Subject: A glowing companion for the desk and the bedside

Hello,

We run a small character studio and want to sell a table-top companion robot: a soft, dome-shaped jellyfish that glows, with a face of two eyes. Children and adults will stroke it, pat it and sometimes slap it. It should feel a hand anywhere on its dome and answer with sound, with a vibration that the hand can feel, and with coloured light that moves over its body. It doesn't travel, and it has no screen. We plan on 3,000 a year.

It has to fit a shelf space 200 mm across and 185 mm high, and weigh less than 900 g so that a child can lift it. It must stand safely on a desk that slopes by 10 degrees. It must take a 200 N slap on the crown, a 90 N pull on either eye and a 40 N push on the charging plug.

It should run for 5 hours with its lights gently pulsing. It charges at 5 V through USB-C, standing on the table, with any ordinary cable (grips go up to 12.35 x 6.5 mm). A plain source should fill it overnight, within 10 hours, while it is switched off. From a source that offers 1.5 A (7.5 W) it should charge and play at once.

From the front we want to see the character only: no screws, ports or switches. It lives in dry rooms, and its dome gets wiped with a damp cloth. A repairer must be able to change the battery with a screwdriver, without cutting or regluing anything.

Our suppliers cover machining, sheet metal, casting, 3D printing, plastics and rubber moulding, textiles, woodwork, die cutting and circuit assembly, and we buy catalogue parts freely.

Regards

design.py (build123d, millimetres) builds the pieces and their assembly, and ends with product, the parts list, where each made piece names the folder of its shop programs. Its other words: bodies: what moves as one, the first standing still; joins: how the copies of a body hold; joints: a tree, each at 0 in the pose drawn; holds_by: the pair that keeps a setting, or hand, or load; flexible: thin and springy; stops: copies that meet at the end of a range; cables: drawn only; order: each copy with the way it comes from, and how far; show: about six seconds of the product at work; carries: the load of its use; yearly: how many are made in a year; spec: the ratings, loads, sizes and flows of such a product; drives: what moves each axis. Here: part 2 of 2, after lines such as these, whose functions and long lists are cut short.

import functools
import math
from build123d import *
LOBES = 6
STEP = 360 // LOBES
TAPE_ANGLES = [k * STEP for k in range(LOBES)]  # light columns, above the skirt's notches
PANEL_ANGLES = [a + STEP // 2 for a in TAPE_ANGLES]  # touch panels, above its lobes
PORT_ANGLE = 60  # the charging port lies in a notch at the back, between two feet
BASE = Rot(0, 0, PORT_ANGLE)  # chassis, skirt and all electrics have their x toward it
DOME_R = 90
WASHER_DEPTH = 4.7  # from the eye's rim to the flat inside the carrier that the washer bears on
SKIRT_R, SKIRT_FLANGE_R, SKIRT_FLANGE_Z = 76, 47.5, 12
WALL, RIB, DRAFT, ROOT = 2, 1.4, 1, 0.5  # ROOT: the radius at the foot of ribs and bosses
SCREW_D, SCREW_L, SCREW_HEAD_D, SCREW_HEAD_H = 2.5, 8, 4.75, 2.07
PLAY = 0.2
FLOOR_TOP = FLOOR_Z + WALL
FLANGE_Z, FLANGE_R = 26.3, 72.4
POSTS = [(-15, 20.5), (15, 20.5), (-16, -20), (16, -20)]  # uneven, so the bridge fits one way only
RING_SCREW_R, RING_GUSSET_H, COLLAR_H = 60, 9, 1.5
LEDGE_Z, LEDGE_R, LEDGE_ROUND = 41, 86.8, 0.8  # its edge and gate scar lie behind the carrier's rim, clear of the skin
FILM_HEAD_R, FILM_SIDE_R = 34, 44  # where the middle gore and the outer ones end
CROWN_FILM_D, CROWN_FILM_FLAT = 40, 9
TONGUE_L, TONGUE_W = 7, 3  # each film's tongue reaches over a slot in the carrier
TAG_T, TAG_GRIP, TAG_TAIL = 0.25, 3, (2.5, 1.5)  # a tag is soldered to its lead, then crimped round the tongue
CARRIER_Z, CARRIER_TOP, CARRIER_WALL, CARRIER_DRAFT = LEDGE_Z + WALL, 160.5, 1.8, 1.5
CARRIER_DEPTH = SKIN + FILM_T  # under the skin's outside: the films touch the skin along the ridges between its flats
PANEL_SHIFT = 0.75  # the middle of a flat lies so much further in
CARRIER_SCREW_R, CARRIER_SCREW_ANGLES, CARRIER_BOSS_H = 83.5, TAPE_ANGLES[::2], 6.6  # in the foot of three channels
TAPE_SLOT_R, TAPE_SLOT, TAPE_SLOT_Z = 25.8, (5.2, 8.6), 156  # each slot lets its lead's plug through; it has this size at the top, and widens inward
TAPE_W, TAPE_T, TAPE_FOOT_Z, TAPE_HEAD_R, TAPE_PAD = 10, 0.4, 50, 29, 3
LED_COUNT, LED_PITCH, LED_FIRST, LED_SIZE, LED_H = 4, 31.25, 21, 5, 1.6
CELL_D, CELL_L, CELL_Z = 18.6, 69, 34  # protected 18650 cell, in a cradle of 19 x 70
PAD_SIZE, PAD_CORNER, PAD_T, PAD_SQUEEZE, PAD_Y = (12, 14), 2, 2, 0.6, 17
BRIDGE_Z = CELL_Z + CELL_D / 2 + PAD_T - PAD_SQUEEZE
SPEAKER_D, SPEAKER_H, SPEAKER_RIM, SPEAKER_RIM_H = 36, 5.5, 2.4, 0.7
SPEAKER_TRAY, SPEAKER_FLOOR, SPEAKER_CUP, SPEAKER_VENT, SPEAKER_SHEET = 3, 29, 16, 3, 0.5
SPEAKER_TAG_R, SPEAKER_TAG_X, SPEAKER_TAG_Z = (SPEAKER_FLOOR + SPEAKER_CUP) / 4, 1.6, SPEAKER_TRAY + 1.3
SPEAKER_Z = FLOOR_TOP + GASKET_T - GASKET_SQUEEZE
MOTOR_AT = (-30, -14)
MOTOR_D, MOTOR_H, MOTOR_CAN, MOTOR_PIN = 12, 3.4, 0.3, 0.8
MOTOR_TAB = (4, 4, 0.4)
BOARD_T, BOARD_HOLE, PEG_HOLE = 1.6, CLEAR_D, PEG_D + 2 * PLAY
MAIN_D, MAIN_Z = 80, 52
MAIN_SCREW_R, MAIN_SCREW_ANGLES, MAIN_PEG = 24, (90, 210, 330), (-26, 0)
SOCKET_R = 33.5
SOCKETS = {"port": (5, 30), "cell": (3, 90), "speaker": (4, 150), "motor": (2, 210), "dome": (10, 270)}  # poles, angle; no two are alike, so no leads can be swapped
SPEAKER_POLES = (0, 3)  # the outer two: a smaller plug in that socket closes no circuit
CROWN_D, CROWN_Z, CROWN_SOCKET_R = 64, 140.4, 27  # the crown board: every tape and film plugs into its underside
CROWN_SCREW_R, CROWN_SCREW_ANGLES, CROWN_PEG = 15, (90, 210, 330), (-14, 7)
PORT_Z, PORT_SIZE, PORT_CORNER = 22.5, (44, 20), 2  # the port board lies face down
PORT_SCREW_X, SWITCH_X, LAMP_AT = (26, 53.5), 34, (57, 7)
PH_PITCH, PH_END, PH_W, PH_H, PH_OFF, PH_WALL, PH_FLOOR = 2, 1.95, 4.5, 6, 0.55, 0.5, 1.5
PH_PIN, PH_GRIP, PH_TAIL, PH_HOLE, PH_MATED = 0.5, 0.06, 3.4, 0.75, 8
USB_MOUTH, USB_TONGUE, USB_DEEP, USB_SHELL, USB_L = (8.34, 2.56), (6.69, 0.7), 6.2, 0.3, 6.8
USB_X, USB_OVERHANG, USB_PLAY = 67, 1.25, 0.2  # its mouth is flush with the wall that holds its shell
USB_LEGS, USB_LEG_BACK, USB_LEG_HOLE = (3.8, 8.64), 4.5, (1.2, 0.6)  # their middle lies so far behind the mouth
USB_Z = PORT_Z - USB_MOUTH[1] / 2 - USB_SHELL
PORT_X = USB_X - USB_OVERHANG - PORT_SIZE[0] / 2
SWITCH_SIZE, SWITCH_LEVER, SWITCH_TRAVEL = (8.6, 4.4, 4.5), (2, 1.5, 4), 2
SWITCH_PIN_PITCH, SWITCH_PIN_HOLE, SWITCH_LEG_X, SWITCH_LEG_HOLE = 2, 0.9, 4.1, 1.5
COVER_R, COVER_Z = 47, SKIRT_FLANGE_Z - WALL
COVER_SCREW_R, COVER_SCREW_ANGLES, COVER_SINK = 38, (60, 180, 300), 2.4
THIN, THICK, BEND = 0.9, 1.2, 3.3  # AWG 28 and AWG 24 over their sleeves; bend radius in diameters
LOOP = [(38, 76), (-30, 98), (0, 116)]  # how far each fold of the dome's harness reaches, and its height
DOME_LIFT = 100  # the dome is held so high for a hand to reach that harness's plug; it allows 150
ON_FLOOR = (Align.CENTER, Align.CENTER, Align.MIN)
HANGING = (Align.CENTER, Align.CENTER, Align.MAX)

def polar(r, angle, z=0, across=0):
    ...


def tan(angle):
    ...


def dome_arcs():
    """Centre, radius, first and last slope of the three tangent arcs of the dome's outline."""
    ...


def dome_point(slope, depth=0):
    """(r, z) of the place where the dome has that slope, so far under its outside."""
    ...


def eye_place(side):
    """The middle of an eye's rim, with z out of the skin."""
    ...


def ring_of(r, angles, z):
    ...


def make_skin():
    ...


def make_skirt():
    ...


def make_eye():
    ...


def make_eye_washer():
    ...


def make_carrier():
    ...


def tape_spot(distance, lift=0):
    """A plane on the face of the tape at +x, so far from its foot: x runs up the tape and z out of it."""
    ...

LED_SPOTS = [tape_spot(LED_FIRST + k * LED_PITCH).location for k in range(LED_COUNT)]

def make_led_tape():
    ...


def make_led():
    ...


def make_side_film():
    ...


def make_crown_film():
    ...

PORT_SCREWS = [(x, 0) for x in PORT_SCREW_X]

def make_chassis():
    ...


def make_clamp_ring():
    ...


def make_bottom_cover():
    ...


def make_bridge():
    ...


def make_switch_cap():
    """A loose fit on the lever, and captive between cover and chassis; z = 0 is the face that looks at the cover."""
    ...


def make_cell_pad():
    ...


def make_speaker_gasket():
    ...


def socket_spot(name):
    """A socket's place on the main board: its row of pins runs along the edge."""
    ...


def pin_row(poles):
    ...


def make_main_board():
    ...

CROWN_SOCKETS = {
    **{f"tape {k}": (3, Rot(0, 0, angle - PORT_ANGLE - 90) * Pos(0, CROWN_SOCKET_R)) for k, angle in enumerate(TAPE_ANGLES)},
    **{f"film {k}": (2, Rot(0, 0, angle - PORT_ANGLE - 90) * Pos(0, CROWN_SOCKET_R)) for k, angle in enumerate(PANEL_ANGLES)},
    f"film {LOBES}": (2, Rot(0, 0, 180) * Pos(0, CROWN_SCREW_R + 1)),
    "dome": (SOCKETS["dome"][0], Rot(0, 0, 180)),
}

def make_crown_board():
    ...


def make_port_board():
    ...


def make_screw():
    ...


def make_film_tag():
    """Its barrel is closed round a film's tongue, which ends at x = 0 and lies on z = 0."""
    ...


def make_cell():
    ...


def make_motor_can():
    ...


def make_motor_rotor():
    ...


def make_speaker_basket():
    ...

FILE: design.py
def make_speaker_cone():
    a, g, c = SPEAKER_D / 2 - SPEAKER_RIM, -SPEAKER_RIM_H, SPEAKER_CUP * 0.36
    roll, low = 0.07 * SPEAKER_D, -SPEAKER_TRAY + 0.6
    with BuildPart() as cone:
        with BuildSketch(Plane.XZ):  # rim, roll, cone and dome
            with BuildLine():
                for up in (0, 0.25):
                    Line((a - 0.02, g + up), (a - 0.8, g + up))
                    ThreePointArc((a - 0.8, g + up), (a - 0.8 - roll / 2, g + up + 0.1 * roll), (a - 0.8 - roll, g + up))
                    Line((a - 0.8 - roll, g + up), (c, low + up))
                    ThreePointArc((c, low + up), (c / 2, low + up + 0.19 * c), (0, low + up + 0.25 * c))
                Line((a - 0.02, g), (a - 0.02, g + 0.25))
                Line((0, low + 0.25 * c), (0, low + 0.25 * c + 0.25))
            make_face()
        revolve(axis=Axis.Z)
    return cone.part


def make_speaker_rim():
    with BuildPart() as rim:
        Cylinder(SPEAKER_D / 2, SPEAKER_RIM_H, align=HANGING)
        Cylinder(SPEAKER_D / 2 - SPEAKER_RIM, SPEAKER_RIM_H, align=HANGING, mode=Mode.SUBTRACT)
    return rim.part


def make_speaker_terminals():
    with BuildPart() as terminals:
        with Locations((0, -SPEAKER_TAG_R, -SPEAKER_TRAY - SPEAKER_SHEET)):
            Box(6, 5.9, 0.6, align=HANGING)
            with Locations((-SPEAKER_TAG_X, 0, -0.6), (SPEAKER_TAG_X, 0, -0.6)):
                Cylinder(1.3, 0.2, align=HANGING)  # solder
    return terminals.part


def make_switch_body():
    length, width, high = SWITCH_SIZE
    with BuildPart() as body:
        Box(length - 0.4, width - 0.4, high, align=ON_FLOOR)
        with Locations((0, 0, high)):
            Box(length, width, high - 0.8, align=HANGING)  # steel frame folded round it
            Box(SWITCH_LEVER[0] + SWITCH_TRAVEL + 0.2, SWITCH_LEVER[1] + 0.2, 2, mode=Mode.SUBTRACT)
        with Locations((0, 0, -1.2)), GridLocations(SWITCH_PIN_PITCH, 0, 3, 1):
            Box(0.6, 0.4, 4)
        with Locations((0, 0, -1)), GridLocations(2 * SWITCH_LEG_X, 0, 2, 1):
            Box(0.3, 1.1, 4)
    return body.part


def make_switch_lever():
    with BuildPart() as lever:  # at "on"
        with Locations((-SWITCH_TRAVEL / 2, 0, SWITCH_SIZE[2] - 0.95)):
            Box(*SWITCH_LEVER[:2], SWITCH_LEVER[2] + 0.95, align=ON_FLOOR)
    return lever.part


def make_usb_socket():
    """It lies on z = 0, with its mouth at x = 0, looking to +x."""
    mouth = Plane((0, 0, PORT_Z - USB_Z), x_dir=(0, 1, 0), z_dir=(1, 0, 0))
    with BuildPart() as socket:
        with BuildSketch(mouth):
            SlotOverall(*(size + 2 * USB_SHELL for size in USB_MOUTH))
        extrude(amount=-USB_L)
        with BuildSketch(mouth):
            SlotOverall(*USB_MOUTH)
        extrude(amount=-USB_DEEP, mode=Mode.SUBTRACT)
        with BuildSketch(mouth.offset(-1.4)):
            Rectangle(*USB_TONGUE)
        extrude(amount=1.4 - USB_L)
        with Locations((-USB_LEG_BACK, 0, PORT_Z - USB_Z)), GridLocations(*USB_LEGS, 2, 2):
            Box(0.8, USB_SHELL - 0.04, PORT_Z - USB_Z + BOARD_T + 0.3, align=HANGING)
    return socket.part


def ph_length(poles):
    return (poles - 1) * PH_PITCH + 2 * PH_END


def make_socket(poles):
    with BuildPart() as socket:
        with Locations((0, -PH_OFF, 0)):
            Box(ph_length(poles), PH_W, PH_H, align=ON_FLOOR)
            with Locations((0, 0, PH_FLOOR)):
                Box(ph_length(poles) - 2 * PH_WALL, PH_W - 2 * PH_WALL, PH_H, align=ON_FLOOR, mode=Mode.SUBTRACT)
                with Locations((0, PH_W / 2, 0)):  # keyway
                    Box(ph_length(poles) - 4.6, 4 * PH_WALL, PH_H, align=ON_FLOOR, mode=Mode.SUBTRACT)
        with Locations((0, 0, -PH_TAIL)), Locations(*pin_row(poles)):
            Box(PH_PIN, PH_PIN, PH_TAIL + PH_H - 0.5, align=ON_FLOOR)
    return socket.part


def make_plug(poles):
    with BuildPart() as plug:
        with Locations((0, -PH_OFF, PH_FLOOR)):
            Box(ph_length(poles) - 2 * PH_WALL, PH_W - 2 * PH_WALL, PH_H - PH_FLOOR, align=ON_FLOOR)
            with Locations((0, (PH_W - PH_WALL) / 2, 0)):  # key
                Box(ph_length(poles) - 4.8, PH_WALL, PH_H - PH_FLOOR, align=ON_FLOOR)
        with Locations((0, -PH_OFF, PH_H)):
            Box(ph_length(poles), PH_W, PH_MATED - PH_H, align=ON_FLOOR)
        with Locations(*pin_row(poles)):
            Box(PH_PIN - PH_GRIP, PH_PIN - PH_GRIP, PH_H, align=ON_FLOOR, mode=Mode.SUBTRACT)
    return plug.part


# ---------------------------------------------------------------- places

OVER = Rot(180, 0, 0)
MAIN = BASE * Pos(0, 0, MAIN_Z)
MAIN_SOCKET = {name: MAIN * Pos(0, 0, BOARD_T) * socket_spot(name) for name in SOCKETS}
CROWN = BASE * Pos(0, 0, CROWN_Z)
CROWN_SOCKET = {name: CROWN * place * OVER for name, (_, place) in CROWN_SOCKETS.items()}
PORT = BASE * Pos(PORT_X, 0, PORT_Z + BOARD_T) * OVER
PORT_SOCKET = PORT * OVER
USB = PORT * Pos(USB_X - PORT_X, 0, BOARD_T)
SWITCH = PORT * Pos(SWITCH_X - PORT_X, 0, BOARD_T) * Rot(0, 0, 90)
CAP = BASE * Pos(SWITCH_X, SWITCH_TRAVEL / 2, SKIRT_FLANGE_Z + PLAY) * Rot(0, 0, 90)
SPEAKER = BASE * Pos(0, 0, SPEAKER_Z) * Rot(0, 0, 90) * OVER
MOTOR = BASE * Pos(*MOTOR_AT, FLOOR_TOP)


def tongue_end():
    """Under the end of the tongue of the side film at +x: x runs down the film and z out of it."""
    centre, radius, _, _ = dome_arcs()[1]
    slope = math.degrees(math.acos((FILM_HEAD_R - TONGUE_L + TAG_GRIP / 2 + PANEL_SHIFT - centre.X) / (radius - CARRIER_DEPTH)))
    grip = dome_point(slope, CARRIER_DEPTH)
    return Pos(grip.X - PANEL_SHIFT, 0, grip.Y) * Rot(0, 90 - slope, 0) * Pos(-TAG_GRIP / 2, 0)


TAGS = [*(Rot(0, 0, angle) * tongue_end() for angle in PANEL_ANGLES), BASE * Pos(0, -CROWN_FILM_FLAT - TONGUE_L, CARRIER_TOP) * Rot(0, 0, 90)]
SCREWS = {
    "port": [BASE * Pos(x, y, PORT_Z + BOARD_T) for x, y in PORT_SCREWS],
    "bridge": [BASE * Pos(x, y, BRIDGE_Z + WALL) for x, y in POSTS],
    "main": [MAIN * Pos(p) for p in ring_of(MAIN_SCREW_R, MAIN_SCREW_ANGLES, BOARD_T)],
    "crown": [CROWN * Pos(p) * OVER for p in ring_of(CROWN_SCREW_R, CROWN_SCREW_ANGLES, 0)],
    "carrier": [Pos(p) * OVER for p in ring_of(CARRIER_SCREW_R, CARRIER_SCREW_ANGLES, LEDGE_Z)],
    "ring": [Pos(p) * OVER for p in ring_of(RING_SCREW_R, PANEL_ANGLES, FLANGE_Z)],
    "cover": [BASE * Pos(p) * OVER for p in ring_of(COVER_SCREW_R, COVER_SCREW_ANGLES, COVER_Z + COVER_SINK)],
}
# Every socket and plug, by board and name: its poles and its place
CONNECTORS = {
    **{("main", name): (poles, MAIN_SOCKET[name]) for name, (poles, _) in SOCKETS.items()},
    ("port", "port"): (SOCKETS["port"][0], PORT_SOCKET),
    **{("crown", name): (poles, CROWN_SOCKET[name]) for name, (poles, _) in CROWN_SOCKETS.items()},
}


def connectors(poles):
    return [place for count, place in CONNECTORS.values() if count == poles]


# ---------------------------------------------------------------- wires


def wire(d, colour, corners):
    """A wire that runs straight from corner to corner, and rounds each."""
    ways = [(b - a).normalized() for a, b in zip(corners, corners[1:])]
    through = [(corners[0], ways[0])]
    for corner, before, after in zip(corners[1:], ways, ways[1:]):
        reach = BEND * d * tan(before.get_angle(after) / 2)
        through += [(corner - before * reach, before), (corner + after * reach, after)]
    through.append((corners[-1], ways[-1]))
    rounded = lambda v: [round(c, 3) for c in v]
    return {"d": d, "finish": f"{colour} plastic", "through": [["body", rounded(p), rounded(way)] for p, way in through]}


def spot(place, x=0, y=0, z=0):
    return (place * Pos(x, y, z)).position


def from_plug(name, pole):
    """Corners from a pole of a plug on the main board, over the board's edge and down."""
    x, place = pin_row(SOCKETS[name][0])[pole][0], MAIN_SOCKET[name]
    out = MAIN_D / 2 - SOCKET_R + 3.5
    return [spot(place, x, 0, PH_MATED), spot(place, x, 0, PH_MATED + 6), spot(place, x, out, PH_MATED + 6), spot(place, x, out, CELL_Z + 5 - MAIN_Z - BOARD_T)]


def to_crown_plug(above, name, pole, angle):
    """Corners from under a slot of the carrier, round the crown board's edge at that angle, and up into a pole of a plug."""
    x, place = pin_row(CROWN_SOCKETS[name][0])[pole][0], CROWN_SOCKET[name]
    over, under, rim = CROWN_Z + BOARD_T + 4, spot(place, x, 0, PH_MATED + 6), CROWN_D / 2 + 2
    return [Vector(above.X, above.Y, over), polar(rim, angle, over, -x), polar(rim, angle, under.Z, -x), under, spot(place, x, 0, PH_MATED)]


def tape_lead(k, pole):
    """Corners from a pad at a tape's head, down through its slot, to its plug."""
    face, r = tape_spot(LED_COUNT * LED_PITCH - 2, THIN / 2), TAPE_SLOT_R - 0.8
    corner = face.origin + face.x_dir * ((r - face.origin.X) / face.x_dir.X)
    start = [polar(p.X, TAPE_ANGLES[k], p.Z, (1 - pole) * TAPE_PAD) for p in (face.origin, corner)]
    return [*start, *to_crown_plug(start[-1], f"tape {k}", pole, TAPE_ANGLES[k])]


def film_lead(k):
    """Corners from the back of a film's solder tag to its plug; the crown film's lead passes between two others."""
    tag = spot(TAGS[k], -TAG_TAIL[0] / 2, 0, -TAG_T)
    return [tag, *to_crown_plug(tag, f"film {k}", 0, PANEL_ANGLES[k] if k < LOBES else PORT_ANGLE - 90 + STEP / 4)]


def dome_lead(pole):
    """Corners from the main board to the crown board, in folds that open as the dome is lifted."""
    x = pin_row(SOCKETS["dome"][0])[pole][0]
    reach = [-SOCKET_R, *(y for y, _ in LOOP)]
    folds = [spot(BASE, -x, y, z) for k, (_, z) in enumerate(LOOP) for y in reach[k : k + 2]]
    return [spot(MAIN_SOCKET["dome"], x, 0, PH_MATED), *folds, spot(CROWN_SOCKET["dome"], x, 0, PH_MATED)]


def harnesses():
    wires = []
    for pole, colour in enumerate(("red", "yellow", "black")):  # cell: plus, thermistor, minus
        corners = from_plug("cell", pole)
        wires.append(wire(THICK, colour, [*corners, spot(BASE, pin_row(3)[pole][0], CELL_L / 2, corners[-1].Z)]))
    for pole, colour in enumerate(("red", "black", "blue", "green", "yellow")):  # port: 5 V, ground, switch, lamp, what the source offers
        x = pin_row(SOCKETS["port"][0])[pole][0]
        wires.append(wire(THICK, colour, [*from_plug("port", pole), spot(PORT_SOCKET, x, 0, PH_MATED + 6), spot(PORT_SOCKET, x, 0, PH_MATED)]))
    for pole, (side, colour) in enumerate(((-1, "red"), (1, "black"))):
        tag = spot(SPEAKER, side * SPEAKER_TAG_X, -SPEAKER_TAG_R, -SPEAKER_TAG_Z)
        wires.append(wire(THIN, colour, [*from_plug("speaker", SPEAKER_POLES[pole]), tag + Vector(0, 0, 5), tag]))
        tab = MOTOR * Pos(-side, MOTOR_D / 2 + 2.5, MOTOR_TAB[2] + THIN / 2)
        wires.append(wire(THIN, colour, [*from_plug("motor", pole), spot(tab, 0, 6, 12), spot(tab, 0, 6), spot(tab)]))
    wires += [wire(THICK, "white", dome_lead(pole)) for pole in range(SOCKETS["dome"][0])]
    wires += [wire(THIN, colour, tape_lead(k, pole)) for k in range(LOBES) for pole, colour in enumerate(("red", "green", "white"))]  # 5 V, data, ground
    wires += [wire(THIN, "white", film_lead(k)) for k in range(LOBES + 1)]
    return wires


if __name__ == "__main__":
    eye, washer, tape, led = make_eye(), make_eye_washer(), make_led_tape(), make_led()
    film, tag, pad, screw = make_side_film(), make_film_tag(), make_cell_pad(), make_screw()
    socket = {poles: make_socket(poles) for poles, _ in SOCKETS.values()}
    plug = {poles: make_plug(poles) for poles, _ in SOCKETS.values()}
    assembly = Compound(
        children=[
            BASE * make_chassis(),  # Chassis-1
            Location() * make_skin(),  # Dome skin-1
            BASE * make_skirt(),  # Skirt-1
            *[eye_place(side) * eye for side in (-1, 1)],  # Eye
            *[eye_place(side) * Pos(0, 0, -WASHER_DEPTH) * washer for side in (-1, 1)],  # Eye washer
            Location() * make_carrier(),  # Carrier-1
            *[Rot(0, 0, angle) * tape for angle in TAPE_ANGLES],  # LED tape
            *[Rot(0, 0, angle) * place * led for angle in TAPE_ANGLES for place in LED_SPOTS],  # LED
            *[Rot(0, 0, angle) * film for angle in PANEL_ANGLES],  # Side touch film
            BASE * Pos(0, 0, CARRIER_TOP) * make_crown_film(),  # Crown touch film-1
            *[place * tag for place in TAGS],  # Film solder tag
            Location() * make_clamp_ring(),  # Clamp ring-1
            BASE * make_bottom_cover(),  # Bottom cover-1
            BASE * make_bridge(),  # Cell bridge-1
            BASE * Pos(0, 0, CELL_Z) * make_cell(),  # Cell-1
            *[BASE * Pos(0, y, BRIDGE_Z - PAD_T) * pad for y in (-PAD_Y, PAD_Y)],  # Cell pad
            Pos(0, 0, FLOOR_TOP) * make_speaker_gasket(),  # Speaker gasket-1
            SPEAKER * make_speaker_basket(),  # Speaker basket-1
            SPEAKER * make_speaker_cone(),  # Speaker cone-1
            SPEAKER * make_speaker_rim(),  # Speaker rim-1
            SPEAKER * make_speaker_terminals(),  # Speaker terminals-1
            MOTOR * make_motor_can(),  # Vibration motor can-1
            MOTOR * make_motor_rotor(),  # Vibration motor rotor-1
            MAIN * make_main_board(),  # Main board-1
            CROWN * make_crown_board(),  # Crown board-1
            PORT * make_port_board(),  # Port board-1
            USB * make_usb_socket(),  # USB-C socket-1
            SWITCH * make_switch_body(),  # Power switch body-1
            SWITCH * make_switch_lever(),  # Power switch lever-1
            CAP * make_switch_cap(),  # Switch cap-1
            *[place * socket[2] for place in connectors(2)],  # Two-pole socket
            *[place * plug[2] for place in connectors(2)],  # Two-pole plug
            *[place * socket[3] for place in connectors(3)],  # Three-pole socket
            *[place * plug[3] for place in connectors(3)],  # Three-pole plug
            *[place * socket[4] for place in connectors(4)],  # Four-pole socket
            *[place * plug[4] for place in connectors(4)],  # Four-pole plug
            *[place * socket[5] for place in connectors(5)],  # Five-pole socket
            *[place * plug[5] for place in connectors(5)],  # Five-pole plug
            *[place * socket[10] for place in connectors(10)],  # Ten-pole socket
            *[place * plug[10] for place in connectors(10)],  # Ten-pole plug
            *[place * screw for places in SCREWS.values() for place in places],  # Screw
        ]
    )

UP, DOWN = [0, 0, 1], [0, 0, -1]
POLES = {2: "Two", 3: "Three", 4: "Four", 5: "Five", 10: "Ten"}
BOARDS = ("main", "port", "crown")
FILMS = [*(f"Side touch film-{k + 1}" for k in range(LOBES)), "Crown touch film-1"]
TAPE_UNIT = "addressable RGB LED tape 10 mm, 32 a metre, cut to 4 x WS2812B, 5 V 1.2 W, adhesive back, with pigtail"
SPEAKER_UNIT = "loudspeaker 36 x 5.5, 8 ohm, 1 W"
MOTOR_UNIT = "coin vibration motor 12 x 3.4, 3 V, 80 mA, 12000 rpm"
SWITCH_UNIT = "slide switch SPDT, 8.6 x 4.4, 2 mm travel, lever 4"


def put(copies, way=None, travel=40):
    step = {"put": [copies] if isinstance(copies, str) else copies}
    return {**step, "from": list(way), "travel": travel} if way else step


def screws(group):
    names = [name for name, places in SCREWS.items() for _ in places]
    return [f"Screw-{k + 1}" for k, name in enumerate(names) if name == group]


def fitted(kind, board, *names):
    """The sockets or plugs on a board: all of them, or those named."""
    copies = []
    for poles, word in POLES.items():
        same = [key for key, (count, _) in CONNECTORS.items() if count == poles]
        copies += [f"{word}-pole {kind}-{k + 1}" for k, (on, name) in enumerate(same) if on == board and (name in names or not names)]
    return copies


def eye_way(side):
    return Plane(eye_place(side)).z_dir


product = {
    "name": "Glowing jellyfish companion robot",
    "yearly": 3000,
    "pieces": {
        "Dome skin": {"folder": "dome_skin", "material": "silicone", "finish": "translucent white silicone"},
        "Skirt": {"folder": "skirt", "material": "silicone", "finish": "translucent white silicone"},
        "Eye": {"folder": "eye", "material": "ABS", "finish": "glossy black plastic"},
        "Eye washer": {"folder": "eye_washer", "material": "PA6", "finish": "white plastic"},
        "Carrier": {"folder": "carrier", "material": "PC", "finish": "clear"},
        "Side touch film": {"folder": "side_film", "material": "PET", "finish": "clear"},  # coated with a clear conductor
        "Crown touch film": {"folder": "crown_film", "material": "PET", "finish": "clear"},  # coated with a clear conductor
        "Chassis": {"folder": "chassis", "material": "PC", "finish": "translucent white plastic"},
        "Clamp ring": {"folder": "clamp_ring", "material": "PC", "finish": "translucent white plastic"},
        "Bottom cover": {"folder": "bottom_cover", "material": "ABS", "finish": "white plastic"},
        "Cell bridge": {"folder": "cell_bridge", "material": "ABS", "finish": "white plastic"},
        "Switch cap": {"folder": "switch_cap", "material": "ABS", "finish": "white plastic"},
        "Cell pad": {"folder": "cell_pad", "material": "foam", "finish": "black foam"},
        "Speaker gasket": {"folder": "speaker_gasket", "material": "foam", "finish": "black foam"},
        "Main board": {"folder": "main_board", "material": "FR4", "finish": "white"},
        "Crown board": {"folder": "crown_board", "material": "FR4", "finish": "white"},
        "Port board": {"folder": "port_board", "material": "FR4", "finish": "green"},
        "LED tape": {"bought": TAPE_UNIT, "material": "polyimide and copper", "finish": "white plastic", "grams": 1.3},
        "LED": {"bought": TAPE_UNIT, "material": "PPA and silicone", "finish": "#cfeaff plastic", "grams": 0.13},
        "Film solder tag": {"bought": "crimp solder tag for flexible circuits, 2.54 series", "material": "phosphor bronze", "finish": "tin", "grams": 0.055},
        "Cell": {"bought": "lithium-ion cell 18650, 3.7 V 2600 mAh, with protection, thermistor and leads", "material": "steel", "finish": "blue plastic", "grams": 48},
        "Speaker basket": {"bought": SPEAKER_UNIT, "material": "zinc steel", "finish": "zinc steel", "grams": 8.5},
        "Speaker cone": {"bought": SPEAKER_UNIT, "material": "paper or polyester film", "finish": "black", "grams": 0.26, "flexible": True},
        "Speaker rim": {"bought": SPEAKER_UNIT, "material": "grey board", "finish": "grey", "grams": 0.15},
        "Speaker terminals": {"bought": SPEAKER_UNIT, "material": "epoxy board with solder pads", "finish": "green", "grams": 0.06},
        "Vibration motor can": {"bought": MOTOR_UNIT, "material": "steel", "finish": "nickel", "grams": 1.1},
        "Vibration motor rotor": {"bought": MOTOR_UNIT, "material": "tungsten and copper", "finish": "copper", "grams": 0.7},
        "Power switch body": {"bought": SWITCH_UNIT, "material": "zinc steel", "finish": "zinc steel", "grams": 0.37},
        "Power switch lever": {"bought": SWITCH_UNIT, "material": "pom", "finish": "black plastic", "grams": 0.04},
        "USB-C socket": {"bought": "USB-C receptacle, lying, 6.8 long, 6 pins, four through-hole legs, 5 V 3 A", "material": "stainless steel 304", "finish": "nickel", "grams": 0.7},
        **{f"{word}-pole socket": {"bought": f"JST PH header B{n}B-PH-K, 2 A", "material": "nylon with tinned brass pins", "finish": "#efe8d4 plastic", "grams": 0.07 * n} for n, word in POLES.items()},
        **{f"{word}-pole plug": {"bought": f"JST PH plug PHR-{n} with crimp contacts, 2 A", "material": "nylon with tinned bronze contacts", "finish": "white plastic", "grams": 0.06 * n} for n, word in POLES.items()},
        "Screw": {"bought": f"TAPPING {SCREW_D}x{SCREW_L}"},
    },
    "bodies": {"body": ["Chassis-1"], "rotor": ["Vibration motor rotor-1"], "slider": ["Power switch lever-1", "Switch cap-1"]},
    "joins": [
        *[[f"Eye washer-{k}", f"Eye-{k}", "snap"] for k in (1, 2)],  # inside the carrier: each eye clamps skin and carrier between its collar and its washer
        *[[f"{piece}-{k + 1}", "Carrier-1", "glue"] for piece in ("LED tape", "Side touch film") for k in range(LOBES)],  # tapes, films, pads and gasket stick by their adhesive backs
        ["Crown touch film-1", "Carrier-1", "glue"],
        *[[f"Film solder tag-{k + 1}", film, "crimp"] for k, film in enumerate(FILMS)],
        *[[f"Cell pad-{k}", "Cell bridge-1", "glue"] for k in (1, 2)],
        ["Speaker gasket-1", "Chassis-1", "glue"],
        ["Speaker rim-1", "Speaker gasket-1", "glue"],
        ["Vibration motor can-1", "Chassis-1", "glue"],
        *[[socket, f"{board.title()} board-1", "solder"] for board in BOARDS for socket in fitted("socket", board)],
        *[[name, "Port board-1", "solder"] for name in ("USB-C socket-1", "Power switch body-1")],
        *[[*pair, "press"] for board in BOARDS for pair in zip(fitted("plug", board), fitted("socket", board))],  # held by their sprung contacts and friction lock
        ["Skirt-1", "Chassis-1", "snap"],
    ],
    "joints": [
        {"name": "vibration", "type": "hinge", "on": "body", "moves": "rotor", "at": list(spot(MOTOR, z=MOTOR_H / 2)), "axis": UP},
        {"name": "power", "type": "slide", "on": "body", "moves": "slider", "at": list(spot(SWITCH, z=SWITCH_SIZE[2])), "axis": list(Plane(SWITCH).x_dir), "range": [0, SWITCH_TRAVEL], "holds_by": ["Power switch lever-1", "Power switch body-1"]},
    ],
    "stops": [{"joint": "power", "at": at, "between": ["Power switch lever-1", "Power switch body-1"]} for at in (0, SWITCH_TRAVEL)],
    "drives": [{"joint": "vibration", "by": ["Vibration motor can-1", "Vibration motor rotor-1"], "rated": 0.00006, "peak": 0.0002, "speed": 12000 * 6, "brake": False}],

    # Rails:
    #   VBUS  5 V, 1.5 A    from USB-C, past a 2 A resettable fuse and a surge diode, by the port harness; 0.4 A unless the source's CC line offers 1.5 A
    #   VBAT  3.7 V, 2 A    from the cell, by its lead and a resettable fuse; it is charged with 0.36 A, or with 0.8 A from a 1.5 A source while the lights are off
    #   VSYS  3.7 V, 1.8 A  from VBAT, or 1.13 A at 4.6 V from a 1.5 A source, through the FET that the power switch works; off, it cuts motor, lights and sound
    #   +5V   5 V, 0.6 A    from the boost converter, through a load switch and a 1.1 A resettable fuse; the controller turns it off to sleep, and under 3.4 V
    #   +3V3  3.3 V, 0.14 A from the regulator, for logic and motor; a supervisor turns it off under 3.1 V, and lights and sound with it, but rides out the change from USB to the cell
    # Loads and inputs:
    #   vibration motor, 0.12 A at its start: low-side FET with a flyback diode, motor harness
    #   speaker, 1 W: class D amplifier, speaker harness
    #   24 LEDs on six tapes: dome harness, the crown board's selector, and each tape's own lead; six more under the main board shine into the skirt
    #   seven touch films: each by its own short lead to the capacitive controller on the crown board, which answers by the dome harness
    #   power switch, charge lamp and CC line: port harness; the cell's thermistor: the charger, by the cell's lead; the accelerometer is on the main board
    "cables": harnesses(),  # a dab of hot melt relieves each soldered end; it is left out
    "order": [
        put("Chassis-1"),
        put("Speaker gasket-1", UP),
        put([f"Speaker {part}-1" for part in ("basket", "cone", "rim", "terminals")], UP),
        put(["Vibration motor can-1", "Vibration motor rotor-1"], UP),
        {"group": "port", "steps": [put("Port board-1"), put("USB-C socket-1", DOWN, 10), put(["Power switch body-1", "Power switch lever-1"], DOWN, 10), put(fitted("socket", "port"), UP, 10)]},
        {"put": ["@port"], "path": [list(polar(-USB_OVERHANG - PLAY, PORT_ANGLE)), [0, 0, 40]]},
        put(screws("port"), UP),
        put(fitted("plug", "port"), UP),
        put("Cell-1", UP),
        {"group": "bridge", "steps": [put("Cell bridge-1"), put(["Cell pad-1", "Cell pad-2"], DOWN, 15)]},
        put("@bridge", UP),
        put(screws("bridge"), UP),
        {"group": "main", "steps": [put("Main board-1"), put(fitted("socket", "main"), UP, 10)]},
        put("@main", UP),
        put(screws("main"), UP),
        put(fitted("plug", "main", "port", "speaker", "motor"), UP, 15),
        *[{"group": f"film {k + 1}", "steps": [put(film), put(f"Film solder tag-{k + 1}", -Plane(TAGS[k]).x_dir, 10)]} for k, film in enumerate(FILMS)],
        {"group": "crown", "steps": [put("Crown board-1"), put(fitted("socket", "crown"), DOWN, 10)]},
        {
            "group": "dome",
            "steps": [
                put("Carrier-1"),  # tapes and films come with lead and plug, which is dropped through its slot as each is stuck on
                *[put([f"LED tape-{k + 1}", *(f"LED-{k * LED_COUNT + n + 1}" for n in range(LED_COUNT))], polar(0.8, angle, 0.6)) for k, angle in enumerate(TAPE_ANGLES)],
                *[put(f"@film {k + 1}", polar(0.7, angle, 0.7)) for k, angle in enumerate(PANEL_ANGLES)],
                put(f"@film {len(FILMS)}", UP, 10),
                put("@crown", DOWN, 120),
                put(screws("crown"), DOWN, 120),
                put(fitted("plug", "crown"), DOWN, 10),
                put("Clamp ring-1", DOWN),
                put(screws("carrier"), DOWN),
                put("Dome skin-1", UP, 140),  # laid on the crown inside out, hole over hole, and rolled down by hand, so that it drags over nothing
                *[put(f"Eye-{k}", eye_way(side), 25) for k, side in ((1, -1), (2, 1))],
                *[{"put": [f"Eye washer-{k}"], "path": [list(eye_way(side) * -45), [0, 0, -90]]} for k, side in ((1, -1), (2, 1))],
            ],
        },
        put(fitted("plug", "main", "dome"), UP, 15),  # with the dome held above the chassis
        put(fitted("plug", "main", "cell"), UP, 15),
        put("@dome", UP, DOME_LIFT),
        put(screws("ring"), DOWN),
        put("Skirt-1", DOWN),  # its bead stretches over the flange
        put("Switch cap-1", DOWN, 20),
        put("Bottom cover-1", DOWN, 20),
        put(screws("cover"), DOWN, 20),
    ],
    "show": [
        {"move": {"power": SWITCH_TRAVEL}, "seconds": 0.5},
        {"move": {"power": 0}, "seconds": 0.5},
        {"light": True, "seconds": 1},
        {"move": {"vibration": 2160}, "seconds": 1.5, "steady": True},
        {"light": False, "seconds": 0.5},
        {"light": True, "seconds": 0.5},
        {"move": {"vibration": 4320}, "seconds": 1.5, "steady": True},
    ],
    "carries": [{"on": ["Carrier-1"], "newtons": 200}],  # a slap on the crown; it comes through the skin
    "spec": {
        "size": [2 * DOME_R, 2 * DOME_R, 166],
        "grams": 720,
        "volts": 5,
        "watts": 7.5,  # charging while it runs, from a source that offers 1.5 A
        "run_hours": 5,  # with the lights breathing; half as long with them steady at their cap
        "loads": [
            {"on": "Eye-1", "newtons": 90, "way": list(eye_way(-1))},  # a child's pull
            {"on": "USB-C socket-1", "newtons": 40, "way": list(polar(-1, PORT_ANGLE))},  # a plug pushed home
        ],
    },
}
